**Hand-over after visit: lamp workshop, also typical of our catalogue buyers**

They seal clear lamp rings with thick silicone by hand, and the beads vary. They want a benchtop glue dispensing robot that one operator loads and starts. Other small shops will order the same machine from the catalogue, so expect about 400 a year.

**Work**
- Travel 300 x 300 mm, and 100 mm in height.
- Speed 400 mm/s level and 200 mm/s upright. The tip must return to within 0.1 mm.
- Up to 10 kg of work; up to 5 kg of tool on the head.
- Rings are 65.6 mm across and 17 mm high. At least eight go in one load, and loads are swapped by hand.
- No drip or thread of glue between beads.
- Eight hours a day, 250 days a year, for five years, indoors, with glue drips about.

**Fits with**
- 220 V by a standard lead with a C13 connector, rated 350 W.
- Shop air at 4 to 7 bar, in 6 mm tube.
- Their pump: glue at up to 6 bar, in a hose 16 mm outside and 11 mm inside.
- Luer lock tips to ISO 80369-7.

**Place**
- Within 600 wide, 750 deep and 650 high over the whole travel, without hoses, cables, plugs and anything loose on the bench.
- At most 40 kg, as two people lift it onto the bench.

**Safety**
- One stop button halts the motion and the glue. If power fails the head must not sink, and if air fails the glue must stay shut.

**Money**
- The catalogue price is about 2,800 dollars, so it may cost us 1,300 to make.
- We are a light machining and assembly shop. No single tool may cost over 5,000 dollars, and the fitters have no time to align guides by hand.

---

**What the numbers ask for**

1. **Loads.** I allow 3.5 kg for the table with its tray, 1.4 kg for the upright slide with its valve, and 3.3 kg for the rest of the head. With the payloads, the level axes move 13.5 kg and 9.7 kg, and the upright one lifts 6.4 kg. At 3 m/s² a level axis reaches 400 mm/s in 0.4²/(2 x 3) = 27 mm.

**Which parts should move**

2. **Fixed bridge, moving table.** A moving bridge would carry columns, beam and head, some 17.7 kg with a tool, and needs a drive at each side so that it doesn't rack. That is a fourth motor. The table needs one drive on its centre line.

3. **Aluminium extrusions.** The two columns, 31 x 120 mm and hollow, weigh 3.5 kg. In steel they would weigh 10 kg and take a 35 kg machine past 40 kg. A die-casting tool breaks the 5,000 dollar limit; an extrusion die normally doesn't. The two sides share a section turned round, as do the columns. The X and Z covers share a die, and so do the X and Z carriages.

4. **The beam must resist twist.** Take the whole 9.7 kg at the tip, 166 mm ahead of the beam's web: 95 x 0.166 = 15.8 N m. The two flanges, 88 mm apart, take this as 179 N each way. A 4 x 119 mm flange over 430 mm bends 179 x 430³/(48 x 69,000 x 559,000) = 0.008 mm. That alone lowers the tip by about 0.03 mm.

**One drive, used three times**

5. **Belt, not screw.** A screw of 10 mm lead would turn at 2,400 rpm for 400 mm/s, where a stepper has little torque left. A 20-tooth pulley of 3 mm pitch moves 60 mm a turn and needs 400 rpm. The same pulley, idler, tensioner and clamp serve all axes, which helps the cost; Z differs by a shorter belt and a motor of its own, with a brake.

6. **Force needed and given.** The X and Y motors hold 1.2 N m, and I count on 0.85 N m running. On a 9.55 mm pitch radius that is 89 N.

| Axis | Needed | Given |
|---|---|---|
| Y, table | 13.5 x 3 + 10 friction = 51 N | 89 N |
| X, head | 9.7 x 3 + 10 = 39 N | 89 N |
| Z, slide | 6.4 x (9.8 + 2) + 10 = 86 N | 119 N |

Z is the tight one. The motor of X and Y would leave it 3 N, and a stepper that stalls there drops the slide. So Z's motor is 60 mm square instead of 57, on the same holes and no longer, and holds 1.6 N m: 1.6 x 0.85/1.2 = 1.13 N m running, or 119 N. Its 1.5 N m power-off brake gives 157 N against 63 N of weight.

7. **Ball guides that need no hand alignment.** Each axis has two 12 mm rails, 54 mm apart, with one block each. The web is milled with a rib beside each rail, in the same holding as the seats; the fitter pushes the rail against it. On X the worst moment loads a block with 15.8/0.054 = 293 N, against a rating of about 3.7 kN. On Y, 10 kg at the tray's end, 155 mm out, gives 15 N m, shared by two blocks that take about 36 N m each.

8. **Ends of travel.** Urethane buffers stop X and Y 1.8 mm beyond each end of the rated travel, and Z 2.3 mm beyond. A slotted optical sensor finds home. There are no encoders, to save cost.

**Glue that stops when told**

9. **A spool instead of a plunger.** A needle pushed down onto a seat squeezes out a last drop. Here the needle opens downward, when its waist enters the seat. Going up, its plug closes the seat and then draws back 6 to 16 microlitres. Both seals run on 3.96 mm, so glue pressure doesn't push it open.

10. **Shut by air and by spring.** A 20 mm cylinder with an 8 mm rod pulls up with 264 mm² x 0.4 = 106 N at 4 bar. A spring adds 21 N and acts alone if air fails. The needle and nozzle are stainless steel; the body is turned aluminium.

11. **Valve off in one piece.** The nozzle is 21.8 mm wide and the clamp 22.02 mm. With the pinch screw slack and two yoke screws out, the valve lifts out upward.

**Trays and drips**

12. **Two phenolic layers.** The lower one stays on the table. The upper has nine pockets of 66 mm and lifts off three pins, two in front and one behind, so it fits one way round. Both are milled from sheet, without tooling.

13. **Covers inside the carriages.** A fixed cover lies over each pair of rails, and the carriage reaches round it. This keeps drips off the guides, but not fine dust.

**Power, stop and hoses**

14. **Electrics in the base.** They sit on a plated steel bottom panel that carries the earth. A 24 V, 350 W supply feeds three stepper drivers and the motion board. The stop button has two contacts: one cuts the coil of the relay that feeds drivers, air valve and brake; the other shuts the air valve and has the board step the axes to rest and set the brake. X and Y need 0.4/3 = 0.13 s for that. With their drivers cut at once, the loaded table would run on 13.5 x 0.4²/(2 x 10) = 0.108 m against 10 N of friction. So a 1,000 µF capacitor across the 576 ohm coil holds the relay for 0.576 x ln(1/0.7) = 0.2 s if it lets go at 70% of its voltage, and 1.3 s if only at 10%. The board also watches the coil's feed, so either contact alone starts the halt. In a power cut it is to set the brake and shut the glue when the 24 V has sunk to 22 V, while the drivers still hold; that watch isn't in the model yet.

15. **Leads and hoses part ways.** The leads of the Z motor, its brake and the Z sensor go through a cable chain on the beam. The 16 mm glue hose won't fit the chain's 14 mm opening, so it arches freely with the two air tubes. The solenoid valve is outside the rear wall, so no air line enters the base.

**How it is made**

- Frame sections, covers and carriages: extruded 6063, sawn, then milled or drilled.
- Cross members, table and tool plates, valve bracket and yoke: milled from 6061 flat bar.
- Deck, beam lid, column and console caps and bottom panel: laser-cut sheet.
- Valve body, nozzle, gland, idlers and their pins: turned from bar.
- Bought: motors, guides, belts, pulleys, cylinder, lip seals, chain and electrics, except the motion board.

**How it goes together**

1. Fit rails, motor, idler and belt to the Y bed; join cross members, sides, console and rear housing.
2. Build the electrics on the bottom panel and screw it on from below.
3. Fit deck, saddle, Y cover, table and tray.
4. Bolt on the left column, the finished beam on its dowels, and the right column.
5. Hang the Z unit on the X carriage; lay the chain and leads.
6. Screw on the tool plate with the valve's clamp. Leak-test the valve on the bench, then drop it into the clamp.

For service, the deck comes off in halves past the saddle, once the Y cover and its stands are off.

**Check against the brief**

- Travel: met, 303.6 x 303.6 x 104.6 mm between buffers. The tip is 36 mm left of the head's middle, so it reaches 186 mm left and 114 mm right of the table's centre. All pockets are within reach.
- Work height: only 73 mm above the tray passes under the Z housing. The rings do.
- Payloads: met on X and Y by the sums above. Z has 33 N in hand, but the glue hose's pull isn't counted, so 5 kg there is to be tested. A stepper that stalls there drops the slide. This stays open: Z needs an encoder that sets the brake on a stall.
- Speeds: to be tested, Z first.
- Return within 0.1 mm: to be tested. 10 N of friction shifts a stepper about (1.2/2π) x 10/125 = 0.015 mm.
- Eight rings: met, nine.
- No drip or thread: to be tested with their silicone.
- Five years: to be tested, for guides, belts and seals. Heavy work at the tray's end is hardest on the Y guides. 10 kg there loads a block like 1.3 kN, which gives (3.7/1.3)³ x 50 = 1,150 km, or a mean of 32 mm/s over 10,000 hours. If the table's mean speed works out higher, Y needs two blocks a rail.
- Size: met. Width is about 510 mm, as the chain's loop passes the right column by 18 mm at the end of X; depth is 652 mm and height 557 mm with the slide up. Pendant and air regulator lie loose beside the machine.
- Mass: about 35 kg by estimate, to be weighed.
- Power: met, (9.4 + 0.5) x 24 = 238 W from the supply at peak, so 238/0.88 = 270 W from the mains against 350 W.
- Mains, air, hose and tip connections: met, by a C14 inlet, push-in fittings for 6 mm tube, an 11 mm hose tail and an ISO 80369-7 Luer lock. The hose takes 10 bar against the pump's 6; the valve is to be leak-tested at 6.
- Stop, power cut and loss of air: met for Z at the stop button, as the closed brake gives 157 N against 63 N, and for the glue while there is air, as the air valve shuts it when its current is cut. The stop button is met for X and Y too: their motors bring them to rest in 0.4²/(2 x 3) = 27 mm before the relay cuts the drivers. They have no brake, so how far they coast in a power cut is to be tested, as is shutting by spring alone against seal friction. Whether the drivers hold Z in a power cut until its brake has closed is to be tested too, once the supply's hold-up time has been set against the brake's closing time. A weak spot remains: if the board itself hangs, X and Y may run on after the stop until the relay lets go, by up to 0.4 x 1.3 = 0.52 m, and so into their buffers. Before release, a timed safety relay that doesn't rely on the board must take the capacitor's place.
- Cost and tool limit: not costed. Shared dies, one belt unit and open-loop motors serve them. The twelve extrusion dies and all parts still need quotes, at 400 machines a year.
- Guides without hand alignment: met, by the milled ribs.
- Wiring: some plugs on the board are alike. Their leads are marked, and each is tried on the finished machine before it is packed.

design.py (build123d, millimetres) builds the pieces and their assembly, and ends with product, the parts list, where each made piece names the folder of its shop programs. Its other words: bodies: what moves as one, the first standing still; joins: how the copies of a body hold; joints: a tree, each at 0 in the pose drawn; stops: copies that meet at the end of a range; loops: pins that close a linkage; couples: gears, screws, belts and cables; springs: their two ends; cables: drawn only; order: each copy with the way it comes from, and how far; show: about six seconds of the product at work; beside: lies by the product; carries: the load of its use; yearly: how many are made in a year; spec: the ratings, loads, sizes and flows of such a product; drives: what moves each axis; tools: tool points with their payload. Part 1 of 4:

FILE: design.py
"""Benchtop glue dispensing robot, 300 x 300 x 100: fixed bridge, moving table, air-driven suck-back valve."""

import math
from collections import namedtuple
from itertools import accumulate

from build123d import *


CUT = Mode.SUBTRACT
UP, DOWN, LEFT, RIGHT, FRONT, BACK = (0, 0, 1), (0, 0, -1), (-1, 0, 0), (1, 0, 0), (0, -1, 0), (0, 1, 0)
BOTH = (-1, 1)
PITCH = {3: 0.5, 4: 0.7, 5: 0.8, 6: 1.0}
CLEAR = {3: 3.4, 4: 4.5, 5: 5.5, 6: 6.6}
SINK = 2.24  # head of ISO 10642 over its thread
DIE_RADIUS, WINDOW_R, CABLE_WAY_R = 0.4, 2, 5
DOWEL_D, DOWEL_L, DOWEL_PROUD, DOWEL_TIGHT, DOWEL_SLIP = 4, 10, 4, 3.98, 4.03
DOWEL_SEAT, DOWEL_SOCKET, REAM_STOCK, REAM_ROOM = DOWEL_L - DOWEL_PROUD, DOWEL_PROUD + 0.5, 0.2, 1  # blind dowel holes
M4_NUT_H = 3.2
THIN, SHEET, THICK = 1.21, 1.52, 1.9  # 18, 16 and 14 gauge

# Base
BASE_W, BASE_L, BASE_Z, BASE_H = 430, 530, 15, 105
DECK_Z, DECK_T = BASE_Z + BASE_H, 3.04
SIDE_WALL, SIDE_TOP = 10, 26
SIDE_GROOVES = [18 + 14 * k for k in range(6)]
LEDGE_W, LEDGE_T, LEDGE_SCREWS, LEDGE_DOWEL = 55, 10, (31.5, 48.5), 40
FLANGE_W, FLANGE_H, FLANGE_SCREW = 32, 15, 23
BOTTOM_SCREW_Y, FOOT_Y, FOOT_D = (120, 250, 380), (30, 515), 25
CROSS_L, CROSS_T, CROSS_H = BASE_W - 2 * SIDE_WALL - 1, 12.7, 50.8
CROSS_Z, CROSS_STEP = DECK_Z - DECK_T, BASE_W / 2 - LEDGE_W - 0.5
DECK_SCREW_X = 25
HOUSING_L = BASE_W - 2 * SHEET
HOUSING_SCREW_X, HOUSING_SCREW_Z, HOUSING_LIP = (-140, -60, 60, 140), 91, 8

# Console and rear housing, from the base's lower edge
CONSOLE_FLAT, SLOPE, SLOPE_L, CONSOLE_WALL = 16, 30, 61, 3
NOSE_Y = -CONSOLE_FLAT - SLOPE_L * math.cos(math.radians(SLOPE))
NOSE_TOP, NOSE_BOTTOM = BASE_H - SLOPE_L * math.sin(math.radians(SLOPE)), 54
APRON_Y, APRON_H = -47, 45
CONSOLE_PORTS = [(-11, 99), (-4, 28), (-64, 65), (-43, 4)]
BUTTON_X, BUTTON_DOWN = [15 + 47.5 * k for k in range(4)], 27
BUTTON_D, STOP_D = 19, 16
MAINS_X, MAINS_Z = 159, 20
INLET_CUT, ROCKER_CUT = (27.5, 20), (28, 22)  # IEC 60320 C14 and KCD4, snap-in
REAR_L, REAR_WALL, REAR_PORTS = 25, 4, [(19, 99), (19, 6)]  # wall and screw ports
FAN_X, FAN_Z, FAN_HOLES, FAN_T = -110, 42, 40, 10
FAN_SLOT, FAN_SLOTS = (32, 5.5), [(FAN_X, REAR_L, FAN_Z + 8 * k) for k in range(-2, 3)]
DSUB_X, DSUB_Z, DSUB_HOLES, DSUB_CUT, DSUB_SHELL = 165, 40, 25, (20.5, 11.4), (19.3, 10.8)  # D-sub shell size E, IEC 60807-3
JACK_D, JACK_PITCH, JACK_HOLE, JACK_FLATS, JACK_H, JACK_STUD = 2.845, 0.635, 3.1, 4.75, 6, 8  # 4-40 UNC
DSUB_FLANGE, PLUG_SHOULDER, THUMBSCREW_L = 1, 20, 17
SOLENOID_X, SOLENOID_Z, SOLENOID_T, SOLENOID_HOLES = 105, 40, 18, [(-7, -10), (7, 10)]  # outside, on the rear wall
WORK_PORTS, ELBOW_Y, ELBOW_Z, COIL_END = (-8, 8), 28, 26, -70
COIL_LEAD_X, COIL_GROMMET_D = 15, 8

# Bridge
COLUMN_W, COLUMN_D, COLUMN_Y = 31, 120, 465
COLUMN_WALL, COLUMN_SKIN, COLUMN_END = 6, 4, 8
COLUMN_SCREWS = [(y, z) for y in (-30, 30) for z in (9, 81)]
COLUMN_PORT_X = 26
COLUMN_DOWELS = [(-30, 25), (30, 67)]
COLUMN_CAP_SCREWS = [(COLUMN_PORT_X, side * (COLUMN_D - COLUMN_END) / 2) for side in BOTH]
RISER_Z, RISER_D = 44, 24  # cable way into the left column
BEAM_Z, BEAM_W = 400, 92
COLUMN_H = BEAM_Z + BEAM_W / 2 - BASE_Z
BRIDGE_L = BASE_W + 2 * COLUMN_W

# Belt unit, common to the three axes: x along the travel, motor toward -x, z up from the web
WEB_T, CHANNEL_W, CHANNEL_H = 6, 84, 44
RAIL_Y, RAIL_W, RAIL_H, RAIL_PITCH, RAIL_END, RAIL_FOOT = 27, 12, 8, 25, 5, 3.5  # MGN12
DATUM_Y, DATUM_W, DATUM_H, DATUM_STOCK, BAY_W = RAIL_Y + RAIL_W / 2, 3, 1.7, 0.3, 16  # each rail is pushed against a milled rib
BLOCK_L, BLOCK_W, BLOCK_H, BLOCK_HOLES, BLOCK_THREAD = 45.4, 27, 13, 20, 3.5  # MGN12H
MOTOR_W, MOTOR_L, MOTOR_FLANGE, MOTOR_HOLES, MOTOR_PILOT, SHAFT_D = 57, 56, 5, 47.14, 38.1, 8  # NEMA 23
Z_MOTOR_W, BRAKE_D, BRAKE_L, BRAKE_PLUG = 60, 48, 28, (6, 18)  # NEMA 24 on the holes of NEMA 23, with a brake
BELT_PITCH, BELT_W, BELT_Z, BELT_BACK, TEETH = 3, 15, 7.5, 1.2, 20  # HTD 3M
PULLEY_D = TEETH * BELT_PITCH / math.pi - 0.76
TOOTH_D, TOOTH_Y, GROOVE_W = 1.7, 8.85, 2
SET_SCREW_Z = 2
IDLER_D, IDLER_FLANGE, IDLER_H, IDLER_Z, IDLER_RIM = 16, 22, 18, 6, 1
BEARING_BORE, BEARING_D, BEARING_W, BEARING_SEAT, BEARING_LAND = 6, 13, 5, 12.99, 11.5  # 686 in an N7 seat
SHOULDER_D, SPACER_L, SPACER_BORE = 8, IDLER_H - 2 * BEARING_W, 6.1
PIN_HEAD, PIN_THREAD, PIN_KEY, KEY_DEPTH = 2.5, 5.7, 3, 2.5
PIN_RELIEF = (3.9, -0.7, 0.8)
TENSIONER_X, TENSIONER_W, TENSIONER_T, TENSIONER_SCREWS, TENSIONER_SLOT, TENSION_Z = (-37, 13, 21), 23, 5, (-27, -17), 20, 10
CLAMP_L, CLAMP_Z, CLAMP_SCREWS, BELT_SQUEEZE = 32, 8, (-8, 8), 0.15
CLAMP_FACE, CLAMP_REBATE_Z = PULLEY_D / 2 + BELT_BACK - BELT_SQUEEZE, BELT_Z + BELT_W + 0.3
CLAMP_GROOVES = [BELT_PITCH * k for k in range(-4, 5)]
GRIP_SCREWS, GRIP_Z = (-12, -4, 4, 12), 25.5
TUNNEL_W, TUNNEL_H, ROOF_Z = 28.6, 29.5, 35
BUFFER_D, BUFFER_Y, BUFFER_Z, BUFFER_STUD = 15, 33.5, 21, 8
SENSOR_Y, SENSOR_HOLES, SENSOR_FOOT, SENSOR_LEAD = -30, 7, 4, (-17.5, -4.2)  # the lead's grommet clears the Z motor
GROMMET_D = 6.6
FLAG_L, FLAG_W, FLAG_Z, FLAG_SCREWS = 14, 13.5, (14, 34), [(-22, 19), (-22, 29)]

# Carriages and covers of X and Z
CARRIAGE_L, CARRIAGE_W, CHEEK_GAP, PAD_Z = 60, 104, 1, 55
PAD_PITCH, PAD_SPAN = 33, 89
COVER_W, COVER_H, COVER_T, COVER_SCREWS = 73, 8, 2, 29
BEAM_BACK = CHANNEL_H - COLUMN_D + THIN
BEAM_PORTS = [(y, z) for y in (-38, 38) for z in (-18, -62)]
BEAM_DOWELS = [(y, -70) for y, z in BEAM_PORTS[::2]]
BEAM_LID_SCREWS = [(x, y) for x in (-170, 0, 170) for y in (-39, 39)]

# Head
HEAD_X, HEAD_W, HEAD_BOTTOM, HEAD_TOP, CAP_T = 32.5, 94, 255, 553, 6
Z_MIDDLE, Z_SLIDE = 441.5, 403.5
Z_ENDS = (Z_MIDDLE - HEAD_TOP + CAP_T, Z_MIDDLE - HEAD_BOTTOM - CAP_T)
CAP_SCREWS = [(-40, -WEB_T / 2), (40, -WEB_T / 2)]
HOOD_D, HOOD_H, HOOD_WALL = 66, 64, 4
HOOD_BACK = -WEB_T - HOOD_D
HOOD_PORTS = [(y, z) for y in (-43, 43) for z in (-WEB_T - 4, HOOD_BACK + 4)]
PLATE_W, PLATE_T, PLATE_TOP, PLATE_BOTTOM = 105, 8, 63, -124
PLATE_SEAT = 4.4
PLATE_HOLES = [-29.5 - 19 * k for k in range(5)]

# Table
Y_MIDDLE, TABLE_Y, BED_Z = 270, 254, 84
BED_W, BED_RIB, BED_RIB_H, BED_PORTS = 106, 10, 16, [(y, z) for y in (-48, 48) for z in (-10, 10)]
BED_DOWELS = [(y, 0) for y, z in BED_PORTS[::2]]
SADDLE_L, SADDLE_NECK, SADDLE_W, SADDLE_GAP, SADDLE_WING, SADDLE_H = 80, 82, 142, 118, (37.5, 46), 63
SADDLE_SCREWS = [(x, y) for x in (-25, 25) for y in (-65, 65)]
SADDLE_DOWELS = [(0, y) for x, y in SADDLE_SCREWS[:2]]
Y_COVER_W, Y_COVER_H, Y_COVER_PORT = 113, 25, (52.5, 20.5)
STAND_L, STAND_H, STAND_SCREW_X = 100, 9.525, 42.5
TABLE_L, TABLE_W, TABLE_T, TABLE_SEAT = 220, 160, 8, 5.2
TRAY_L, TRAY_W, TRAY_T, TRAY_R, TRAY_CHAMFER, NEST_T = 310, 235, 15, 8, 0.5, 8
NEST_SCREWS = [(x, y) for x in (-90, 90) for y in (-60, 60)]
TRAY_PINS, TRAY_PIN_D = [(137, -66), (137, 66), (-137, 0)], 8
TRAY_PIN_L, TRAY_LEAD_IN = 12, 12  # the tray finds its pins from 2.8 aside, and rides on 1.2 of their length, so that it tilts off
POCKETS = [(85.5 * i, 76.5 * j) for i in (-1, 0, 1) for j in (-1, 0, 1)]
POCKET_STEPS = [(66, 5), (62, 12)]  # diameter, depth

# Valve: z along the needle, from the underside of its clamp
VALVE_X, VALVE_Y, VALVE_Z = -36, 42, 278
BRACKET_W, BRACKET_T, BRACKET_ARM, BRACKET_NOSE, SLIT, PINCH_Y = 30, 8, 11, 21, 1.2, -15.5
BRACKET_SCREWS = [Z_SLIDE + z - VALVE_Z for z in PLATE_HOLES[2::2]]
BRACKET_DOWELS = [(-9, 24), (9, 54)]
BODY_D, BODY_H, INLET_Z, HOSE_Y, HOSE_D, BARB_D = 22, 71, 35, -28, 16, 12
CLAMP_BORE = BODY_D + 0.02
INLET_THREAD, INLET_PITCH = 9.728, 0.907  # G1/8
SPIGOT_D, SPIGOT_THREAD, NECK_D, NECK_L, CHAMBER_D, CHAMBER_TOP = 16, 10, 14.5, 2, 8, 46  # M16 x 1
SOCKET_D, SOCKET_THREAD, SOCKET_CORE, SOCKET_FLOOR = 14, 12, 14, 18
NOSE_D, NOSE_L, PILOT_D, SPIGOT_L = SOCKET_D - 0.05, SOCKET_FLOOR - 1.2, 10, SOCKET_FLOOR - 0.1
GLAND_D, GLAND_DEPTH, GLAND_FLOOR, GLAND_NOSE, GLAND_KEY = 12, 12, 15, 10.5, 8  # M12 x 1
GLAND_HEAD, GLAND_H = 15, 3
SEAL_D, SEAL_L, SEAL_LIP, SEAL_HEEL = 9, 2, 0.8, 4.4  # one at the stem, one as the seat
NOZZLE_D, NOZZLE_L, NOZZLE_CONE, NOZZLE_END, NOZZLE_FLATS, FLATS_Z = BODY_D - 0.2, 47, 10, 10, 19, (-30, -20)
THROAT_D, THROAT_Z, OUTLET_D = 6, -27, 2
LUER_THREAD, LUER_STUD, LUER_DEPTH, LUER_FLOOR = 6, 9, 7.5, 9.8
LUER_BAND = 0.03
NEEDLE_BORE, NEEDLE_D, NEEDLE_END, NEEDLE_TOP, NEEDLE_STROKE = 4, 3.96, -21.5, 89, 4
WAIST_D, WAIST_Z, TAPER_ANGLE, NEEDLE_LEAD = 2.2, (-16, -13), 30, 0.8
TAPER_L = (NEEDLE_D - WAIST_D) / 2 / math.tan(math.radians(TAPER_ANGLE))
GUIDE_D, GUIDE_L, GUIDE_Z, GUIDE_FLAT = 8.04, 8, -11, 3.1
YOKE_W, YOKE_T, YOKE_SCREW_X = 36, 5, 9
POST_D, POST_L, POST_PITCH, POST_THREAD = 6.35, 27, 24, 8
POSTS = [(i * POST_PITCH / 2, j * POST_PITCH / 2) for i in BOTH for j in BOTH]
COUPLING_D, COUPLING_L, COUPLING_Z, COUPLING_SCREW = 12, 11, BODY_H + YOKE_T + GLAND_H + NEEDLE_STROKE, 3.5
SPRING_D, SPRING_WIRE, SPRING_COILS, SPRING_FREE, SPRING_L = 6.3, 0.9, 15, 30.5, 23  # 21 N shut, 33 N open: it shuts the valve without air
SPRING_POCKET, SPRING_SEAT = 6.8, GLAND_H + NEEDLE_STROKE - SPRING_L
CYLINDER_W, CYLINDER_H, CYLINDER_PORTS, ROD_END = 34, 29.5, (6, 24), -5.5
CYLINDER_Z = BODY_H + YOKE_T + POST_L

# Cable chain
LINK_L, LINK_H, LINK_W, LINK_WALL = 20, 18, 36, 2
CHAIN_X, CHAIN_Y, CHAIN_SCREW_Y = -185, 486, 9.5
TONGUE_W, TONGUE_Z, CHAIN_TIE_X = 12, -4.5, (4.5, 15.5)  # the leads are tied to both end links
RESTING_LINKS, UPPER_LINKS = 14, 4
RISING_ANGLES, LOOP_ANGLES = [3, 6, 9, 14], [42, 72, 102, 132, 160, 178]
LINK_ANGLES = [0] * RESTING_LINKS + RISING_ANGLES + LOOP_ANGLES + [180] * UPPER_LINKS
HEAD_LINK = len(LINK_ANGLES) - 2  # from here on the chain stays straight
LINK_WAYS = [Vector(math.cos(math.radians(a)), 0, math.sin(math.radians(a))) for a in LINK_ANGLES]
CHAIN_PINS = list(accumulate([way * LINK_L for way in LINK_WAYS], initial=Vector(CHAIN_X, CHAIN_Y, BEAM_Z + BEAM_W / 2 + LINK_H / 2)))
SHELF_X, SHELF_L, SHELF_H, SHELF_SCREWS = (-10, 10), 46, 32, [(-3, -14), (-3, -26)]

# Electrics on the bottom panel
FLOOR_Z = BASE_Z + THICK
SUPPLY_AT, SUPPLY_HOLES = (-117.5, 245), [(x, y) for x in (-25, 25) for y in (-75, 75)]
SUPPLY_THREAD = 3  # as deep as a screw may go into the LRS-350 from below
DRIVERS_AT, DRIVER_HOLES = [(135, 120 + 130 * k) for k in range(3)], [(0, -56), (0, 56)]
FILTER_AT, FILTER_HOLES = (-100, 90), [(-30, 0), (30, 0)]
RELAY_AT, RELAY_HOLES = (20, 80), [(-21, 0), (21, 0)]
TERMINALS_AT, TERMINAL_HOLES = (20, 145), [(-35, 0), (35, 0)]
FUSE_AT, FUSE_HOLES = (-171, 45), [(0, -24), (0, 24)]
DUCT_AT, DUCT_HOLES, DUCT_L, DUCT_W, DUCT_H, DUCT_WALL = (27.5, 28), [(-90, 0), (90, 0)], 210, 22, 15, 1.5  # keeps the mains apart from the 24 V leads
LUG_T, CLINCH_D = 3, 4.2
EARTH_STUDS = {(-MAINS_X, 100): (-90, 90), (-140, 50): (-90, 180, 90)}  # protective earth and bonding, with the turn of each tag
TAG_T, TAG_L, TAG_H, TOOTHED_T = 0.8, 7, 8, 0.6
CONSOLE_BOND_X, SIDE_BOND_Y, REAR_BOND_X, BOND_Z = -147, 43, -197, CONSOLE_PORTS[1][1]
LOOM_Y, LOOM_W, MOUNT_H, MOUNT_SLOT = 397, 20.4, 6.5, 5.4
BOARD_AT, BOARD_W, BOARD_L, BOARD_T, STANDOFF_H = (0, 270), 90, 140, 1.6, 10
BOARD_HOLES = [(x, y) for x in (-40, 40) for y in (-65, 0, 65)]
BOARD_Z = BASE_Z + STANDOFF_H
HEADER_PITCH = {"XH": 2.5, "PH": 2, "VH": 3.96, "KK": 2.54}  # JST XH, PH and VH, Molex KK 254
BOARD_PLUGS = {
    "supply": (-24, -62), "relay": (6, -62), "switched": (22, -62), "home key": (39, -53), "purge key": (39, -43), "stop key": (39, -32), "start key": (39, -18),
    "Y driver": (39, 16), "X driver": (39, 32), "Z driver": (39, 48), "valve": (24, 63), "pendant": (6, 63), "brake": (-9, 63), "fan": (-22, 63),
    "Y sensor": (-39, 18), "X sensor": (-39, 33), "Z sensor": (-39, 48),
}
LUGS = [(x + u, y + v) for (x, y), holes in [*((at, DRIVER_HOLES) for at in DRIVERS_AT), (FILTER_AT, FILTER_HOLES),
        (RELAY_AT, RELAY_HOLES), (TERMINALS_AT, TERMINAL_HOLES), (FUSE_AT, FUSE_HOLES)] for u, v in holes]
CLINCH_NUTS = LUGS + [(DUCT_AT[0] + x, DUCT_AT[1] + y) for x, y in DUCT_HOLES]

# On the bench. The glue pump and the air main belong to the shop; the motion board times the valve.
REGULATOR_AT, REGULATOR_PORT, PENDANT_AT, AIR_PLUG_AT = (302, 250, 21), 6, (380, 60, 0), (268, -110, 7)
MAINS_PLUG_AT, GLUE_COUPLING_AT = (-MAINS_X, -175, 12), (480, 420, 13)

# The three belt units and their places
Unit = namedtuple("Unit", "name on moves frame at motor idler clamp carriage rail seat buffer wall")
X_WEB_Y = COLUMN_Y - COLUMN_D / 2 + CHANNEL_H
Z_WEB_Y = X_WEB_Y - PAD_Z - WEB_T
BEAM_NOTCH, BEAM_NOTCH_AT = (56, 22), (-BASE_W / 2, BEAM_W / 2, X_WEB_Y - CHAIN_Y)
Y = Unit("Y", "frame", "table", Location(Plane((0, Y_MIDDLE, BED_Z), FRONT, UP)), at=Y_MIDDLE - TABLE_Y, motor=-184, idler=186.5,
         clamp=0, carriage=SADDLE_L, rail=350, seat=BASE_W / 2, buffer=20, wall=BASE_W / 2 + CROSS_T)
X = Y._replace(name="X", moves="head", frame=Location(Plane((0, X_WEB_Y, BEAM_Z), RIGHT, FRONT)), at=HEAD_X,
               carriage=CARRIAGE_L, buffer=30, wall=BASE_W / 2 + COLUMN_WALL)
Z = Unit("Z", "head", "slide", Location(Plane((HEAD_X, Z_WEB_Y, Z_MIDDLE), DOWN, FRONT)), at=Z_MIDDLE - Z_SLIDE, motor=-74.5, idler=153.5,
         clamp=8, carriage=CARRIAGE_L, rail=150, seat=-Z_ENDS[0], buffer=Y.buffer, wall=Z_ENDS[1] + CAP_T)
UNITS = (Y, X, Z)
CROSS_Y = (CROSS_T / 2, Y_MIDDLE - (BASE_W + CROSS_T) / 2, Y_MIDDLE + (BASE_W + CROSS_T) / 2, BASE_L - CROSS_T / 2)

CONSOLE = Pos(0, 0, BASE_Z)
PANEL = Pos(0, -CONSOLE_FLAT, BASE_H) * Rot(SLOPE, 0, 0) * Pos(0, -BUTTON_DOWN, 0)
REAR = Pos(0, BASE_L, BASE_Z)
SOLENOID = REAR * Pos(SOLENOID_X, REAR_L, SOLENOID_Z)
TABLE = Y.frame * Pos(Y.at, 0, SADDLE_H)
PLATE = Pos(HEAD_X, Z_WEB_Y - PAD_Z - PLATE_T, Z_SLIDE)
VALVE = Pos(HEAD_X + VALVE_X, PLATE.position.Y - VALVE_Y, VALVE_Z)
AIR_ELBOWS = [VALVE * Pos(CYLINDER_W / 2, 0, CYLINDER_Z + z) * Rot(lean, 0, 0) for z, lean in zip(CYLINDER_PORTS, (50, 0))]
LINKS = [Pos(pin) * Rot(0, -angle, 0) for pin, angle in zip(CHAIN_PINS, LINK_ANGLES)]
CHAIN_ENDS = [LINKS[0], LINKS[-1] * Rot(180, 0, 0)]
SHELF = Pos(CHAIN_PINS[-1].X + LINK_L / 2, Z_WEB_Y - HOOD_BACK, CHAIN_PINS[-1].Z - LINK_H / 2)
TIE_MOUNT_AT = (Y_MIDDLE - LOOM_Y, (BED_RIB - BED_W) / 2, -BED_RIB_H)

# Hole patterns, cable ways and steps that follow from the sizes above
MOTOR_SCREWS = [(i * MOTOR_HOLES / 2, j * MOTOR_HOLES / 2) for i in BOTH for j in BOTH]
BLOCK_SCREWS = [(i * BLOCK_HOLES / 2, j * BLOCK_HOLES / 2) for i in BOTH for j in BOTH]
CARRIAGE_SCREWS = [(x, side * RAIL_Y + y) for side in BOTH for x, y in BLOCK_SCREWS]
KEY_WAY, KEY_WAYS = (11.2, 7.2), [(x, math.copysign(abs(y) - 2.6, y), PAD_Z) for x, y in CARRIAGE_SCREWS if abs(y) > RAIL_Y]  # room for the outer screws
PAD_SCREWS = [(i * PAD_PITCH / 2, j * PAD_SPAN / 2) for i in BOTH for j in BOTH]
PAD_DOWELS = [(0, side * PAD_SPAN / 2) for side in BOTH]
END_PLATE_SCREWS = [(side * x, z) for x, z in ((STAND_SCREW_X, STAND_H / 2), Y_COVER_PORT) for side in BOTH]
COLUMN_WINDOW = (CHAIN_Y + 2 - COLUMN_Y, BEAM_Z - BASE_Z, (28, 80))  # cable way to the beam
X_COVER_SCREWS = [(end * (BASE_W / 2 + COLUMN_PORT_X), side * COVER_SCREWS / 2) for end in BOTH for side in BOTH]
Z_COVER_SCREWS = [(x + end * CAP_T / 2, side * COVER_SCREWS / 2) for x, end in zip(Z_ENDS, BOTH) for side in BOTH]
HOOD_WINDOW = (20, -32.5, (32, 11))  # the head's leads enter here
HOOD_SCREWS = [(HEAD_TOP - CAP_T - SHELF.position.Z - z, SHELF.position.X + x - HEAD_X) for x, z in SHELF_SCREWS]
SHELF_NUTS = [(0, CHAIN_Y - SHELF.position.Y + side * CHAIN_SCREW_Y, -THICK) for side in BOTH]
GLAND_THREAD = (-YOKE_T - GLAND_DEPTH + 2, -2)
GLAND_END = -YOKE_T - GLAND_FLOOR + 0.1


def rail_screws(unit):
    return [RAIL_END - unit.rail / 2 + RAIL_PITCH * k for k in range(unit.rail // RAIL_PITCH)]


def stroke(unit):
    """From mid-travel to a buffer: half the rated travel, and about 2 more."""
    return unit.seat - M4_NUT_H - unit.buffer - unit.carriage / 2


def sensor_bay(unit):
    """Centres of the ends of the gap that is milled in one rib for the home sensor."""
    return [(x, SENSOR_Y - 2, 0) for x in (-unit.seat - BAY_W, -(unit.rail + BAY_W) / 2 + 4)]


def sensor_x(unit):
    return -stroke(unit) - unit.carriage / 2 - 1


# Features. Each works in the builder that is open; drill and tap also keep the piece's hole table.
Bore = namedtuple("Bore", "at way d depth through pitch seat sink")
HOLE_TABLE = []


def facing(at, way):
    """A place whose z points along way."""
    return Location(Plane(at, BACK if abs(tuple(way)[0]) > 0.9 else RIGHT, way))


def area(x0, x1, y0, y1, mode=Mode.ADD, r=0):
    with Locations(((x0 + x1) / 2, (y0 + y1) / 2)):
        if r:
            RectangleRounded(abs(x1 - x0), abs(y1 - y0), r, mode=mode)
        else:
            Rectangle(abs(x1 - x0), abs(y1 - y0), mode=mode)


def block(x0, x1, y0, y1, z0, z1, mode=Mode.ADD):
    with Locations(((x0 + x1) / 2, (y0 + y1) / 2, (z0 + z1) / 2)):
        Box(abs(x1 - x0), abs(y1 - y0), abs(z1 - z0), mode=mode)


def rod(points, way, d, length, mode=Mode.ADD):
    with Locations(*[facing(p, way) for p in points]):
        Cylinder(d / 2, length, align=(Align.CENTER, Align.CENTER, Align.MIN), mode=mode)


def disc(d, z0, z1, mode=Mode.ADD):
    rod([(0, 0, z0)], UP, d, z1 - z0, mode)


def hex_rod(points, way, flats, length, mode=Mode.ADD, turn=0):
    with BuildSketch(*[Plane(facing(p, way)) for p in points]) as sketch:
        RegularPolygon(flats / 2, 6, major_radius=False, rotation=turn)
    extrude(sketch.sketch, length, mode=mode)


def hexagon(flats, z0, z1, mode=Mode.ADD):
    hex_rod([(0, 0, z0)], UP, flats, z1 - z0, mode)


def window(at, way, size, r, depth, mode=CUT):
    with BuildSketch(Plane(facing(at, way))) as sketch:
        RectangleRounded(*size, r)
    extrude(sketch.sketch, depth, mode=mode)


def slots(points, way, length, width, depth, turn=0):
    with BuildSketch(*[Plane(facing(p, way)) for p in points]) as sketch:
        SlotOverall(length, width, rotation=turn)
    extrude(sketch.sketch, depth, mode=CUT)


def turned(profile, mode=Mode.ADD):
    """Revolves (diameter, z) points about z."""
    with BuildSketch(Plane.XZ) as sketch:
        Polygon(*[(d / 2, z) for d, z in profile], align=None)
    revolve(sketch.sketch, Axis.Z, mode=mode)


def drill(points, way, d, depth, seat=None, sink=0, through=True):
    """Plain holes; seat is a counterbore's diameter and depth, sink a 90 degree countersink's diameter."""
    rod(points, way, d, depth, CUT)
    if seat:
        rod(points, way, *seat, CUT)
    if sink:
        with Locations(*[facing(p, way) for p in points]):
            Cone(sink / 2, d / 2, (sink - d) / 2, align=(Align.CENTER, Align.CENTER, Align.MIN), mode=CUT)
    HOLE_TABLE.extend(Bore(tuple(p), tuple(way), d, depth, through, 0, seat, sink) for p in points)


def ream(points, way, d, depth):
    """Blind dowel holes, drilled a little deeper than the reamer goes."""
    drill(points, way, d, depth, through=False)
    rod(points, way, round(d - REAM_STOCK, 1), depth + REAM_ROOM, CUT)


def tap(points, way, d, depth, through=False, pitch=None):
    """Tapped holes; a blind one is drilled three pitches deeper."""
    pitch = pitch or PITCH[d]
    rod(points, way, d, depth, CUT)
    if not through:
        rod(points, way, round(d - pitch, 1), depth + 3 * pitch, CUT)
    HOLE_TABLE.extend(Bore(tuple(p), tuple(way), d, depth, through, pitch, None, 0) for p in points)


def round_corner(sketch, at, r):
    fillet(sketch.vertices().sort_by_distance((*at, 0))[0], r)


def die_radii(sketch):
    """Rounds every corner between two straight edges of an extruded section."""
    lines = sketch.edges().filter_by(GeomType.LINE)
    fillet([v for v in sketch.vertices() if sum(v in line.vertices() for line in lines) == 2], DIE_RADIUS)


# Extruded sections
def side_section(hand):
    slot_x, slot_mouth, slot_w, lip, slot_h, groove_w = 14.5, 6.5, 11, 2.5, 7.5, 3
    ledge_z = BASE_H - DECK_T
    with BuildSketch() as section:
        area(0, -hand * SIDE_WALL, 0, BASE_H)
        area(0, -hand * SIDE_TOP, ledge_z - LEDGE_T, BASE_H)
        area(0, -hand * LEDGE_W, ledge_z - LEDGE_T, ledge_z)
        area(0, -hand * FLANGE_W, THICK, FLANGE_H)
        with Locations((-hand * slot_x, BASE_H)):
            area(-slot_mouth / 2, slot_mouth / 2, -lip, 0, CUT)
            area(-slot_w / 2, slot_w / 2, -slot_h, -lip, CUT)
        with Locations(*[(0, z) for z in SIDE_GROOVES]):
            Rectangle(2.4, groove_w, mode=CUT)
        die_radii(section)
    return section.sketch


def console_outline():
    with BuildSketch() as outline:
        Polygon((0, 0), (0, BASE_H), (-CONSOLE_FLAT, BASE_H), (NOSE_Y, NOSE_TOP), (NOSE_Y, NOSE_BOTTOM), (APRON_Y, APRON_H), (APRON_Y, 0), align=None)
        round_corner(outline, (-CONSOLE_FLAT, BASE_H), 8)
        round_corner(outline, (NOSE_Y, NOSE_TOP), 6)
        round_corner(outline, (NOSE_Y, NOSE_BOTTOM), 4)
        round_corner(outline, (APRON_Y, APRON_H), 2)
    return outline.sketch


def console_section():
    port, upstand, lip_z = 8, CONSOLE_PORTS[1][1], HOUSING_SCREW_Z - 7
    outline = console_outline()
    room = offset(outline, -CONSOLE_WALL)
    with BuildSketch() as section:
        add(outline)
        add(room, mode=CUT)
        area(-HOUSING_LIP, 0, upstand, lip_z, CUT)
        area(-HOUSING_LIP, 0, lip_z, BASE_H)
        with Locations(*CONSOLE_PORTS):
            Rectangle(port, port)
        die_radii(section)
    return section.sketch


def rear_outline():
    with BuildSketch() as outline:
        area(0, REAR_L, 0, BASE_H)
        fillet(outline.vertices().group_by(Axis.X)[-1], 5)
    return outline.sketch


def rear_section():
    port, lip_z = 8, HOUSING_SCREW_Z - 7
    outline = rear_outline()
    with BuildSketch() as section:
        add(outline)
        area(0, REAR_L - REAR_WALL, REAR_WALL, BASE_H - REAR_WALL, CUT)
        area(0, HOUSING_LIP, lip_z, BASE_H)
        with Locations(*REAR_PORTS):
            Rectangle(port, port)
        die_radii(section)
    return section.sketch


def column_section(hand):
    groove_y, groove_w, groove_depth = 42, 3, 1.2
    with BuildSketch() as section:
        area(0, hand * COLUMN_W, -COLUMN_D / 2, COLUMN_D / 2, r=1)
        area(hand * COLUMN_WALL, hand * (COLUMN_W - COLUMN_SKIN), COLUMN_END - COLUMN_D / 2, COLUMN_D / 2 - COLUMN_END, CUT, r=1)
        with Locations(*[(x, side * groove_y) for x in (0, hand * COLUMN_W) for side in BOTH]):
            Rectangle(2 * groove_depth, groove_w, mode=CUT)
        die_radii(section)
    return section.sketch


def datum_ribs():
    for side in BOTH:
        area(side * (DATUM_Y - DATUM_STOCK), side * (DATUM_Y + DATUM_W), 0, DATUM_H)


def beam_section():
    port_y = 33
    with BuildSketch() as section:
        area(-BEAM_W / 2, BEAM_W / 2, -WEB_T, 0)
        for side in BOTH:
            area(side * CHANNEL_W / 2, side * BEAM_W / 2, BEAM_BACK, CHANNEL_H)
            area(side * port_y, side * BEAM_W / 2, BEAM_PORTS[0][1] - 5, BEAM_PORTS[0][1] + 5)
            area(side * port_y, side * BEAM_W / 2, BEAM_BACK, BEAM_PORTS[1][1] + 5)
        datum_ribs()
        die_radii(section)
    return section.sketch


def bed_section():
    with BuildSketch() as section:
        area(-BED_W / 2, BED_W / 2, -WEB_T, 0)
        for side in BOTH:
            area(side * (BED_W / 2 - BED_RIB), side * BED_W / 2, -BED_RIB_H, BED_RIB_H)
        datum_ribs()
        die_radii(section)
    return section.sketch


def z_housing_section():
    grooves = (17, 30)
    with BuildSketch() as section:
        area(-HEAD_W / 2, HEAD_W / 2, -WEB_T, CHANNEL_H)
        area(-CHANNEL_W / 2, CHANNEL_W / 2, 0, CHANNEL_H, CUT)
        datum_ribs()
        with Locations(*[(side * HEAD_W / 2, z) for side in BOTH for z in grooves]):
            Rectangle(2, 2, mode=CUT)
        die_radii(section)
    return section.sketch


def hood_section():
    port, grooves = 8, (-26, -39, -52)
    with BuildSketch() as section:
        area(-HEAD_W / 2, HEAD_W / 2, HOOD_BACK, -WEB_T)
        area(HOOD_WALL - HEAD_W / 2, HEAD_W / 2 - HOOD_WALL, HOOD_BACK + HOOD_WALL, 0, CUT)
        with Locations(*HOOD_PORTS):
            Rectangle(port, port)
        with Locations(*[(side * HEAD_W / 2, z) for side in BOTH for z in grooves]):
            Rectangle(2, 2, mode=CUT)
        die_radii(section)
    return section.sketch


def cover_section():
    bevel_w, bevel_h, rib_w = 7, 3, 6
    edge, inner = COVER_W / 2, COVER_H - COVER_T
    with BuildSketch() as section:
        Polygon((-edge, 0), (edge, 0), (edge, COVER_H - bevel_h), (edge - bevel_w, COVER_H), (bevel_w - edge, COVER_H), (-edge, COVER_H - bevel_h), align=None)
        area(bevel_w - 2 - edge, edge - bevel_w + 2, -inner, inner, CUT, r=4)
        with Locations(*[(side * COVER_SCREWS / 2, COVER_H / 2) for side in BOTH]):
            Rectangle(rib_w, COVER_H)
        die_radii(section)
    return section.sketch


def y_cover_section():
    skirt, port, wall = 13.5, 8, 3
    with BuildSketch() as section:
        area(-Y_COVER_W / 2, Y_COVER_W / 2, Y_COVER_H - skirt, Y_COVER_H)
        area(port - Y_COVER_W / 2, Y_COVER_W / 2 - port, 0, Y_COVER_H - wall, CUT)
        area(wall - Y_COVER_W / 2, Y_COVER_W / 2 - wall, 0, Y_COVER_H - port, CUT)
        fillet(section.vertices().group_by(Axis.Y)[-1], 1.5)
        die_radii(section)
    return section.sketch


def carriage_section():
    inner, outer = COVER_W / 2 + CHEEK_GAP, CHANNEL_W / 2 - CHEEK_GAP
    with BuildSketch() as section:
        area(-outer, outer, BLOCK_H, PAD_Z)
        area(-CARRIAGE_W / 2, CARRIAGE_W / 2, CHANNEL_H + 1, PAD_Z)
        area(-inner, inner, ROOF_Z, PAD_Z, CUT)
        area(-TUNNEL_W / 2, TUNNEL_W / 2, 0, TUNNEL_H, CUT)
        die_radii(section)
    return section.sketch


def saddle_section():
    with BuildSketch() as section:
        area(-SADDLE_NECK / 2, SADDLE_NECK / 2, BLOCK_H, SADDLE_H)
        area(-SADDLE_W / 2, SADDLE_W / 2, SADDLE_WING[0], SADDLE_H)
        area(-SADDLE_GAP / 2, SADDLE_GAP / 2, SADDLE_WING[1], SADDLE_H, CUT)
        area(-TUNNEL_W / 2, TUNNEL_W / 2, 0, TUNNEL_H, CUT)
        die_radii(section)
    return section.sketch


# Base
def base_side(hand):
    section = Plane.XZ * side_section(hand)
    inward = (-hand, 0, 0)
    with BuildPart() as side:
        extrude(section, BASE_L, dir=BACK)
        drill([(-hand * x, y, BASE_H - DECK_T) for y in CROSS_Y for x in LEDGE_SCREWS], DOWN, CLEAR[4], LEDGE_T, sink=4 * SINK)
        drill([(-hand * LEDGE_DOWEL, CROSS_Y[2], BASE_H - DECK_T)], DOWN, DOWEL_SLIP, LEDGE_T)  # squares the bridge to the Y bed
        tap([(-hand * FLANGE_SCREW, y, THICK) for y in BOTTOM_SCREW_Y], UP, 4, FLANGE_H - THICK, through=True)
        tap([(-hand * FLANGE_SCREW, y, THICK) for y in FOOT_Y], UP, 6, FLANGE_H - THICK, through=True)
        tap([(0, COLUMN_Y + y, z) for y, z in COLUMN_SCREWS if z < FLANGE_H], inward, 6, 12)
        tap([(0, COLUMN_Y + y, z) for y, z in COLUMN_SCREWS if z > FLANGE_H], inward, 6, SIDE_WALL, through=True)
        drill([(0, COLUMN_Y + y, z) for y, z in COLUMN_DOWELS], inward, DOWEL_TIGHT, SIDE_WALL)
        if hand < 0:
            drill([(0, COLUMN_Y, RISER_Z)], inward, RISER_D, SIDE_WALL)
            tap([(SIDE_WALL, SIDE_BOND_Y, BOND_Z)], LEFT, 4, 5.2)
    return side.part


def make_left_side():
    return base_side(-1)


def make_right_side():
    return base_side(1)


def make_cross_member():
    front = -CROSS_T / 2
    with BuildPart() as member:
        block(-CROSS_L / 2, CROSS_L / 2, front, -front, -CROSS_H, 0)
        for end in BOTH:
            block(end * CROSS_STEP, end * CROSS_L / 2, front, -front, -LEDGE_T, 0, CUT)
        tap([(end * (BASE_W / 2 - x), 0, -LEDGE_T) for end in BOTH for x in LEDGE_SCREWS], DOWN, 4, 12)
        ream([(end * (BASE_W / 2 - LEDGE_DOWEL), 0, -LEDGE_T) for end in BOTH], DOWN, DOWEL_TIGHT, DOWEL_SEAT)
        tap([(end * DECK_SCREW_X, 0, 0) for end in BOTH], DOWN, 4, 10)
        drill([(x, front, BED_Z + z - CROSS_Z) for x, z in BED_PORTS], BACK, CLEAR[5], CROSS_T)
        drill([(x, front, BED_Z + z - CROSS_Z) for x, z in BED_DOWELS], BACK, DOWEL_SLIP, CROSS_T)
        drill([(x, front, BASE_Z + HOUSING_SCREW_Z - CROSS_Z) for x in HOUSING_SCREW_X], BACK, CLEAR[5], CROSS_T)
        drill([(0, front, BED_Z + TENSION_Z - CROSS_Z)], BACK, CLEAR[4], CROSS_T)
        tap([(BUFFER_Y, front, BED_Z + BUFFER_Z - CROSS_Z)], BACK, 4, CROSS_T, through=True)
    return member.part


def make_deck():
    """One half; it comes off past the saddle and lays the electrics open."""
    half, slot_w, slot_y = BASE_W / 2 - SIDE_TOP - 0.5, SADDLE_NECK + 3, (72, 482)  # slot and seam lie under the Y cover
    with BuildPart() as deck:
        with BuildSketch():
            area(0.3, half, 0.3, BASE_L - 0.3, r=1)
            area(-slot_w / 2, slot_w / 2, *slot_y, CUT, r=3)
        extrude(amount=DECK_T)
        drill([(DECK_SCREW_X, y, DECK_T) for y in CROSS_Y], DOWN, CLEAR[4], DECK_T)
    return deck.part


def make_bottom_panel():
    half, screw_x = CROSS_L / 2, BASE_W / 2 - FLANGE_SCREW
    vents = [(x, y, 0) for x in (66, 76, 86) for y in (120, 190, 260, 330)]
    with BuildPart() as panel:
        with BuildSketch():
            area(-half, half, 0.5, BASE_L - 0.5, r=2)
        extrude(amount=THICK)
        slots(vents, UP, 55, 4, THICK, turn=90)
        drill([(side * screw_x, y, 0) for side in BOTH for y in BOTTOM_SCREW_Y], UP, CLEAR[4], THICK)
        drill([(side * screw_x, y, 0) for side in BOTH for y in FOOT_Y], UP, CLEAR[6], THICK)
        drill([(SUPPLY_AT[0] + x, SUPPLY_AT[1] + y, 0) for x, y in SUPPLY_HOLES], UP, CLEAR[4], THICK)
        drill([(x, y, 0) for x, y in CLINCH_NUTS] + [(BOARD_AT[0] + x, BOARD_AT[1] + y, 0) for x, y in BOARD_HOLES], UP, CLINCH_D, THICK)
        drill([(x, y, 0) for x, y in EARTH_STUDS], UP, 4, THICK)
    return panel.part


def make_console():
    section = Plane.YZ * console_section()
    with BuildPart() as console:
        extrude(section, HOUSING_L / 2, both=True)
        for x, d in zip(BUTTON_X, (BUTTON_D, BUTTON_D, STOP_D, BUTTON_D)):
            drill([(PANEL * Pos(x, 0, 0)).position], -Plane(PANEL).z_dir, d + 0.2, CONSOLE_WALL)
        window((-MAINS_X, APRON_Y, MAINS_Z), BACK, INLET_CUT, WINDOW_R, CONSOLE_WALL)
        window((MAINS_X, APRON_Y, MAINS_Z), BACK, ROCKER_CUT, WINDOW_R, CONSOLE_WALL)
        tap([(x, 0, HOUSING_SCREW_Z) for x in HOUSING_SCREW_X], FRONT, 5, HOUSING_LIP, through=True)
        tap([(CONSOLE_BOND_X, 0, BOND_Z)], FRONT, 4, HOUSING_LIP, through=True)
        for end in BOTH:
            tap([(end * HOUSING_L / 2, y, z) for y, z in CONSOLE_PORTS], (-end, 0, 0), 3, 8)
    return console.part


def end_cap(outline, ports):
    with BuildPart() as cap:
        extrude(outline, SHEET, dir=UP)
        drill([(x, y, SHEET) for x, y in ports], DOWN, CLEAR[3], SHEET)
    return cap.part


def make_console_cap():
    return end_cap(console_outline(), CONSOLE_PORTS)


def make_rear_housing():
    section = Plane.YZ * rear_section()
    with BuildPart() as housing:
        extrude(section, HOUSING_L / 2, both=True)
        slots(FAN_SLOTS, FRONT, *FAN_SLOT, REAR_WALL)
        window((DSUB_X, REAR_L, DSUB_Z), FRONT, DSUB_CUT, WINDOW_R, REAR_WALL)
        tap([(FAN_X + i * FAN_HOLES / 2, REAR_L, FAN_Z + j * FAN_HOLES / 2) for i in BOTH for j in BOTH], FRONT, 3, REAR_WALL, through=True)
        drill([(DSUB_X + i * DSUB_HOLES / 2, REAR_L, DSUB_Z) for i in BOTH], FRONT, JACK_HOLE, REAR_WALL)
        tap([(SOLENOID_X + x, REAR_L, SOLENOID_Z + z) for x, z in SOLENOID_HOLES], FRONT, 3, REAR_WALL, through=True)
        drill([(COIL_LEAD_X, REAR_L, SOLENOID_Z)], FRONT, COIL_GROMMET_D, REAR_WALL)
        tap([(REAR_BOND_X, REAR_L, BOND_Z)], FRONT, 4, REAR_WALL, through=True)
        tap([(x, 0, HOUSING_SCREW_Z) for x in HOUSING_SCREW_X], BACK, 5, HOUSING_LIP, through=True)
        for end in BOTH:
            tap([(end * HOUSING_L / 2, y, z) for y, z in REAR_PORTS], (-end, 0, 0), 3, 8)
    return housing.part


def make_rear_cap():
    return end_cap(rear_outline(), REAR_PORTS)


# Belt units
def unit_holes(unit, lead=True):
    """What a belt unit needs in its web: rails, motor, tensioner and home sensor."""
    block(-BASE_W, BASE_W, -DATUM_Y, DATUM_Y, 0, DATUM_H, CUT)
    start, end = map(Vector, sensor_bay(unit))
    slots([(start + end) / 2], UP, (end - start).length + BAY_W, BAY_W, DATUM_H)
    drill([(unit.motor, 0, 0)], DOWN, MOTOR_PILOT + 0.1, WEB_T)
    tap([(x, side * RAIL_Y, 0) for side in BOTH for x in rail_screws(unit)], DOWN, 3, WEB_T, through=True)
    tap([(sensor_x(unit), SENSOR_Y + side * SENSOR_HOLES / 2, 0) for side in BOTH], DOWN, 3, WEB_T, through=True)
    tap([(unit.motor + x, y, 0) for x, y in MOTOR_SCREWS], DOWN, 4, WEB_T, through=True)
    tap([(unit.idler + x, 0, 0) for x in TENSIONER_SCREWS], DOWN, 4, WEB_T, through=True)
    if lead:
        drill([(sensor_x(unit) + SENSOR_LEAD[0], SENSOR_Y + SENSOR_LEAD[1], 0)], DOWN, GROMMET_D, WEB_T)


def make_y_bed():
    section = Plane.YZ * bed_section()
    with BuildPart() as bed:
        extrude(section, BASE_W / 2, both=True)
        unit_holes(Y)
        tap([TIE_MOUNT_AT], UP, 3, 6)
        for end in BOTH:
            tap([(end * BASE_W / 2, y, z) for y, z in BED_PORTS], (-end, 0, 0), 5, 14)
            drill([(end * BASE_W / 2, y, z) for y, z in BED_DOWELS], (-end, 0, 0), DOWEL_TIGHT, DOWEL_SEAT, through=False)
    return bed.part


def make_beam():
    section = Plane.YZ * beam_section()
    chain_z = BEAM_NOTCH_AT[2]
    with BuildPart() as beam:
        extrude(section, BASE_W / 2, both=True)
        unit_holes(X, lead=False)
        window(BEAM_NOTCH_AT, FRONT, BEAM_NOTCH, CABLE_WAY_R, (BEAM_W - CHANNEL_W) / 2)  # the head's leads rise here
        tap([(CHAIN_X + LINK_L / 2, BEAM_W / 2, chain_z + side * CHAIN_SCREW_Y) for side in BOTH], FRONT, 3, (BEAM_W - CHANNEL_W) / 2, through=True)
        tap([(x, y, BEAM_BACK) for x, y in BEAM_LID_SCREWS], UP, 3, 8)
        for end in BOTH:
            tap([(end * BASE_W / 2, y, z) for y, z in BEAM_PORTS], (-end, 0, 0), 5, 12)
            drill([(end * BASE_W / 2, y, z) for y, z in BEAM_DOWELS], (-end, 0, 0), DOWEL_TIGHT, DOWEL_SEAT, through=False)
    return beam.part


def make_z_housing():
    section = Plane.YZ.offset(Z_ENDS[0]) * z_housing_section()
    with BuildPart() as housing:
        extrude(section, Z_ENDS[1] - Z_ENDS[0], dir=RIGHT)
        unit_holes(Z)
        drill([(Z_MIDDLE - BEAM_Z + y, x, 0) for x, y in PAD_SCREWS], DOWN, CLEAR[4], WEB_T)
        drill([(Z_MIDDLE - BEAM_Z + y, x, 0) for x, y in PAD_DOWELS], DOWN, DOWEL_SLIP, WEB_T)
        for x, way in zip(Z_ENDS, (RIGHT, LEFT)):
            tap([(x, y, z) for y, z in CAP_SCREWS], way, 3, 8)
    return housing.part


def make_carriage():
    section = Plane.YZ * carriage_section()
    with BuildPart() as carriage:
        extrude(section, CARRIAGE_L / 2, both=True)
        drill([(x, y, BLOCK_H) for x, y in CARRIAGE_SCREWS], UP, CLEAR[3], ROOF_Z - BLOCK_H)
        for at in KEY_WAYS:
            slots([at], DOWN, *KEY_WAY, PAD_Z - ROOF_Z, turn=90)
        drill([(u.clamp + x, 0, ROOF_Z) for u in (X, Z) for x in CLAMP_SCREWS], DOWN, CLEAR[3], ROOF_Z - TUNNEL_H, sink=3 * SINK)
        tap([(x, y, PAD_Z) for x, y in PAD_SCREWS], DOWN, 4, PAD_Z - CHANNEL_H - 1, through=True)
        drill([(x, y, PAD_Z) for x, y in PAD_DOWELS], DOWN, DOWEL_TIGHT, PAD_Z - CHANNEL_H - 1)
        tap([(-CARRIAGE_L / 2, y, z) for y, z in FLAG_SCREWS], RIGHT, 3, 8)
    return carriage.part


def make_saddle():
    section = Plane.YZ * saddle_section()
    top = SADDLE_WING[1]
    with BuildPart() as saddle:
        extrude(section, SADDLE_L / 2, both=True)
        drill([(x, y, BLOCK_H) for x, y in CARRIAGE_SCREWS], UP, CLEAR[3], ROOF_Z - BLOCK_H)
        drill([(x, y, top) for x, y in CARRIAGE_SCREWS], DOWN, 6.5, top - ROOF_Z, through=False)
        drill([(Y.clamp + x, 0, top) for x in CLAMP_SCREWS], DOWN, CLEAR[3], top - TUNNEL_H, seat=(6.5, top - ROOF_Z))
        tap([(x, y, SADDLE_H) for x, y in SADDLE_SCREWS], DOWN, 5, 11)
        drill([(x, y, SADDLE_H) for x, y in SADDLE_DOWELS], DOWN, DOWEL_TIGHT, SADDLE_H - SADDLE_WING[0])
        tap([(-SADDLE_L / 2, y, z) for y, z in FLAG_SCREWS], RIGHT, 3, 8)
    return saddle.part

def make_tensioner():
    tail, post, nose = TENSIONER_X
    with BuildPart() as tensioner:
        with BuildSketch():
            area(tail, nose, -TENSIONER_W / 2, TENSIONER_W / 2, r=2)
        extrude(amount=TENSION_Z + 5)
        block(tail, post, -TENSIONER_W, TENSIONER_W, TENSIONER_T, IDLER_H, CUT)
        disc(SHOULDER_D, 0, IDLER_Z)  # bears on the inner ring alone
        slots([(sum(TENSIONER_SCREWS) / 2, 0, 0)], UP, TENSIONER_SLOT, CLEAR[4], TENSIONER_T)
        tap([(0, 0, IDLER_Z)], DOWN, 5, IDLER_Z, through=True)
        tap([(nose, 0, TENSION_Z)], LEFT, 4, nose - post, through=True)
    return tensioner.part


def make_idler():
    with BuildPart() as idler:
        disc(IDLER_D, 0, IDLER_H)
        disc(IDLER_FLANGE, 0, IDLER_RIM)
        disc(IDLER_FLANGE, IDLER_H - IDLER_RIM, IDLER_H)
        disc(BEARING_LAND, 0, IDLER_H, CUT)
        for z, way in ((0, UP), (IDLER_H, DOWN)):
            drill([(0, 0, z)], way, BEARING_SEAT, BEARING_W, sink=BEARING_SEAT + 0.6, through=False)
    return idler.part


def make_idler_spacer():
    with BuildPart() as spacer:
        disc(SHOULDER_D, 0, SPACER_L)
        disc(SPACER_BORE, 0, SPACER_L, CUT)
    return spacer.part


def key_socket(flats, top):
    """For a hexagon key, with room for the broach's chips below."""
    disc(flats, top - KEY_DEPTH - 1, top, CUT)
    hexagon(flats, top - KEY_DEPTH, top, CUT)


def make_idler_pin():
    top = IDLER_H + PIN_HEAD
    with BuildPart() as pin:
        disc(5, -PIN_THREAD, PIN_RELIEF[1])
        disc(*PIN_RELIEF)
        disc(BEARING_BORE, PIN_RELIEF[2], IDLER_H)
        disc(SHOULDER_D, IDLER_H, top)
        chamfer(pin.edges().sort_by(Axis.Z)[0], 0.5)
        key_socket(PIN_KEY, top)
    return pin.part


def make_belt_clamp():
    back = -6
    with BuildPart() as clamp:
        block(-CLAMP_L / 2, CLAMP_L / 2, back, CLAMP_FACE, CLAMP_Z, TUNNEL_H)
        block(-CLAMP_L / 2, CLAMP_L / 2, PULLEY_D / 2, CLAMP_FACE, CLAMP_Z, CLAMP_REBATE_Z, CUT)
        drill([(x, TOOTH_Y, CLAMP_Z) for x in CLAMP_GROOVES], UP, GROOVE_W, CLAMP_REBATE_Z - CLAMP_Z, through=False)  # HTD 3M teeth
        tap([(x, CLAMP_FACE, GRIP_Z) for x in GRIP_SCREWS], FRONT, 3, 7)
        tap([(x, 0, TUNNEL_H) for x in CLAMP_SCREWS], DOWN, 3, 8)
    return clamp.part


def make_clamp_cover():
    with BuildPart() as cover:
        with BuildSketch():
            area(-CLAMP_L / 2, CLAMP_L / 2, CLAMP_Z, TUNNEL_H - 0.3, r=1)
        extrude(amount=THICK)
        drill([(x, GRIP_Z, THICK) for x in GRIP_SCREWS], DOWN, CLEAR[3], THICK)
    return cover.part


def angle_section(length, height, t):
    """Sheet bent square with an inside radius of t; the heel is at the origin, the legs along x and y."""
    inner = (math.copysign(t, length), math.copysign(t, height))
    with BuildSketch() as section:
        area(0, length, 0, inner[1])
        area(0, inner[0], 0, height)
        round_corner(section, inner, t)
        round_corner(section, (0, 0), 2 * t)
    return section.sketch


def make_home_flag():
    section = Pos(0, SENSOR_Y - THIN / 2, FLAG_Z[0]) * angle_section(-FLAG_L, FLAG_W, THIN)
    with BuildPart() as flag:
        extrude(section, FLAG_Z[1] - FLAG_Z[0], dir=UP)
        drill([(0, y, z) for y, z in FLAG_SCREWS], LEFT, CLEAR[3], THIN)
    return flag.part


# Table
def make_y_cover():
    section = Plane.XZ * y_cover_section()
    with BuildPart() as cover:
        extrude(section, BASE_L, dir=BACK)
        for y, way in ((0, BACK), (BASE_L, FRONT)):
            tap([(side * Y_COVER_PORT[0], y, Y_COVER_PORT[1]) for side in BOTH], way, 3, 8)
    return cover.part


def make_cover_stand():
    with BuildPart() as stand:
        block(-STAND_L / 2, STAND_L / 2, 0, CROSS_T, 0, STAND_H)
        drill([(side * DECK_SCREW_X, CROSS_T / 2, STAND_H) for side in BOTH], DOWN, CLEAR[4], STAND_H)
        tap([(side * STAND_SCREW_X, 0, STAND_H / 2) for side in BOTH], BACK, 3, 8)
    return stand.part


def make_y_end_plate():
    with BuildSketch() as outline:
        area(-Y_COVER_W / 2, Y_COVER_W / 2, 0.3, Y_COVER_H, r=1.5)
    return end_cap(outline.sketch, END_PLATE_SCREWS)


def make_table_plate():
    with BuildPart() as plate:
        with BuildSketch():
            RectangleRounded(TABLE_L, TABLE_W, 5)
        extrude(amount=TABLE_T)
        drill([(x, y, TABLE_T) for x, y in SADDLE_SCREWS], DOWN, CLEAR[5], TABLE_T, seat=(10, TABLE_SEAT))
        drill([(x, y, TABLE_T) for x, y in SADDLE_DOWELS], DOWN, DOWEL_SLIP, TABLE_T)
        tap([(x, y, TABLE_T) for x, y in NEST_SCREWS], DOWN, 5, TABLE_T, through=True)
    return plate.part


def make_tray_nest():
    notch = (172, 30)  # finger room under the tray
    with BuildPart() as nest:
        with BuildSketch():
            RectangleRounded(TRAY_L, TRAY_W, TRAY_R)
            with Locations(*[(0, side * TRAY_W / 2) for side in BOTH]):
                RectangleRounded(*notch, TRAY_R, mode=CUT)
        extrude(amount=NEST_T)
        drill([(x, y, NEST_T) for x, y in NEST_SCREWS], DOWN, CLEAR[5], NEST_T, sink=5 * SINK)
        drill([(x, y, NEST_T) for x, y in TRAY_PINS], DOWN, TRAY_PIN_D, NEST_T)  # for grooved pins DIN 1472
    return nest.part


def make_tray():
    with BuildPart() as tray:
        with BuildSketch():
            RectangleRounded(TRAY_L, TRAY_W, TRAY_R)
        extrude(amount=TRAY_T)
        for d, depth in POCKET_STEPS:
            rod([(x, y, TRAY_T) for x, y in POCKETS], DOWN, d, depth, CUT)
        chamfer(tray.edges().group_by(Axis.Z)[-1], TRAY_CHAMFER)
        drill([(x, y, TRAY_T) for x, y in TRAY_PINS], DOWN, TRAY_PIN_D + 0.1, TRAY_T, sink=TRAY_PIN_D + 1)
        with Locations(*TRAY_PINS):
            Cone(TRAY_LEAD_IN / 2, 0, TRAY_LEAD_IN / 2, align=(Align.CENTER, Align.CENTER, Align.MIN), mode=CUT)
    return tray.part


# Bridge
def column(hand):
    section = column_section(hand)
    inward, beam_z = (-hand, 0, 0), BEAM_Z - BASE_Z
    beam_screws, beam_dowels = [[(X_WEB_Y - z - COLUMN_Y, beam_z + y) for y, z in holes] for holes in (BEAM_PORTS, BEAM_DOWELS)]
    with BuildPart() as post:
        extrude(section, COLUMN_H, dir=UP)
        for screws, d, access in ((COLUMN_SCREWS, 6, 11), (beam_screws, 5, 9.5)):
            drill([(hand * COLUMN_W, y, z) for y, z in screws], inward, access, COLUMN_SKIN)
            drill([(hand * COLUMN_WALL, y, z) for y, z in screws], inward, CLEAR[d], COLUMN_WALL)
        drill([(0, y, z) for y, z in COLUMN_DOWELS], (hand, 0, 0), DOWEL_SLIP, COLUMN_WALL)
        ream([(0, y, z) for y, z in beam_dowels], (hand, 0, 0), DOWEL_SLIP, DOWEL_SOCKET)
        for z, way in ((0, UP), (COLUMN_H, DOWN)):
            tap([(hand * x, y, z) for x, y in COLUMN_CAP_SCREWS], way, 3, 8)
        tap([(hand * COLUMN_PORT_X, -COLUMN_D / 2, beam_z + side * COVER_SCREWS / 2) for side in BOTH], BACK, 3, 5)
        tap([(0, X_WEB_Y - BUFFER_Z - COLUMN_Y, beam_z + BUFFER_Y)], (hand, 0, 0), 4, COLUMN_WALL, through=True)
        if hand < 0:
            drill([(0, 0, RISER_Z)], LEFT, RISER_D, COLUMN_WALL)
            drill([(0, X_WEB_Y - TENSION_Z - COLUMN_Y, beam_z + SENSOR_Y)], LEFT, GROMMET_D, COLUMN_WALL)
            window((0, *COLUMN_WINDOW[:2]), LEFT, COLUMN_WINDOW[2], CABLE_WAY_R, COLUMN_WALL)
        else:
            drill([(COLUMN_W, X_WEB_Y - TENSION_Z - COLUMN_Y, beam_z)], inward, 9.5, COLUMN_SKIN)
            drill([(COLUMN_WALL, X_WEB_Y - TENSION_Z - COLUMN_Y, beam_z)], inward, CLEAR[4], COLUMN_WALL)
    return post.part


def make_left_column():
    return column(-1)


def make_right_column():
    return column(1)
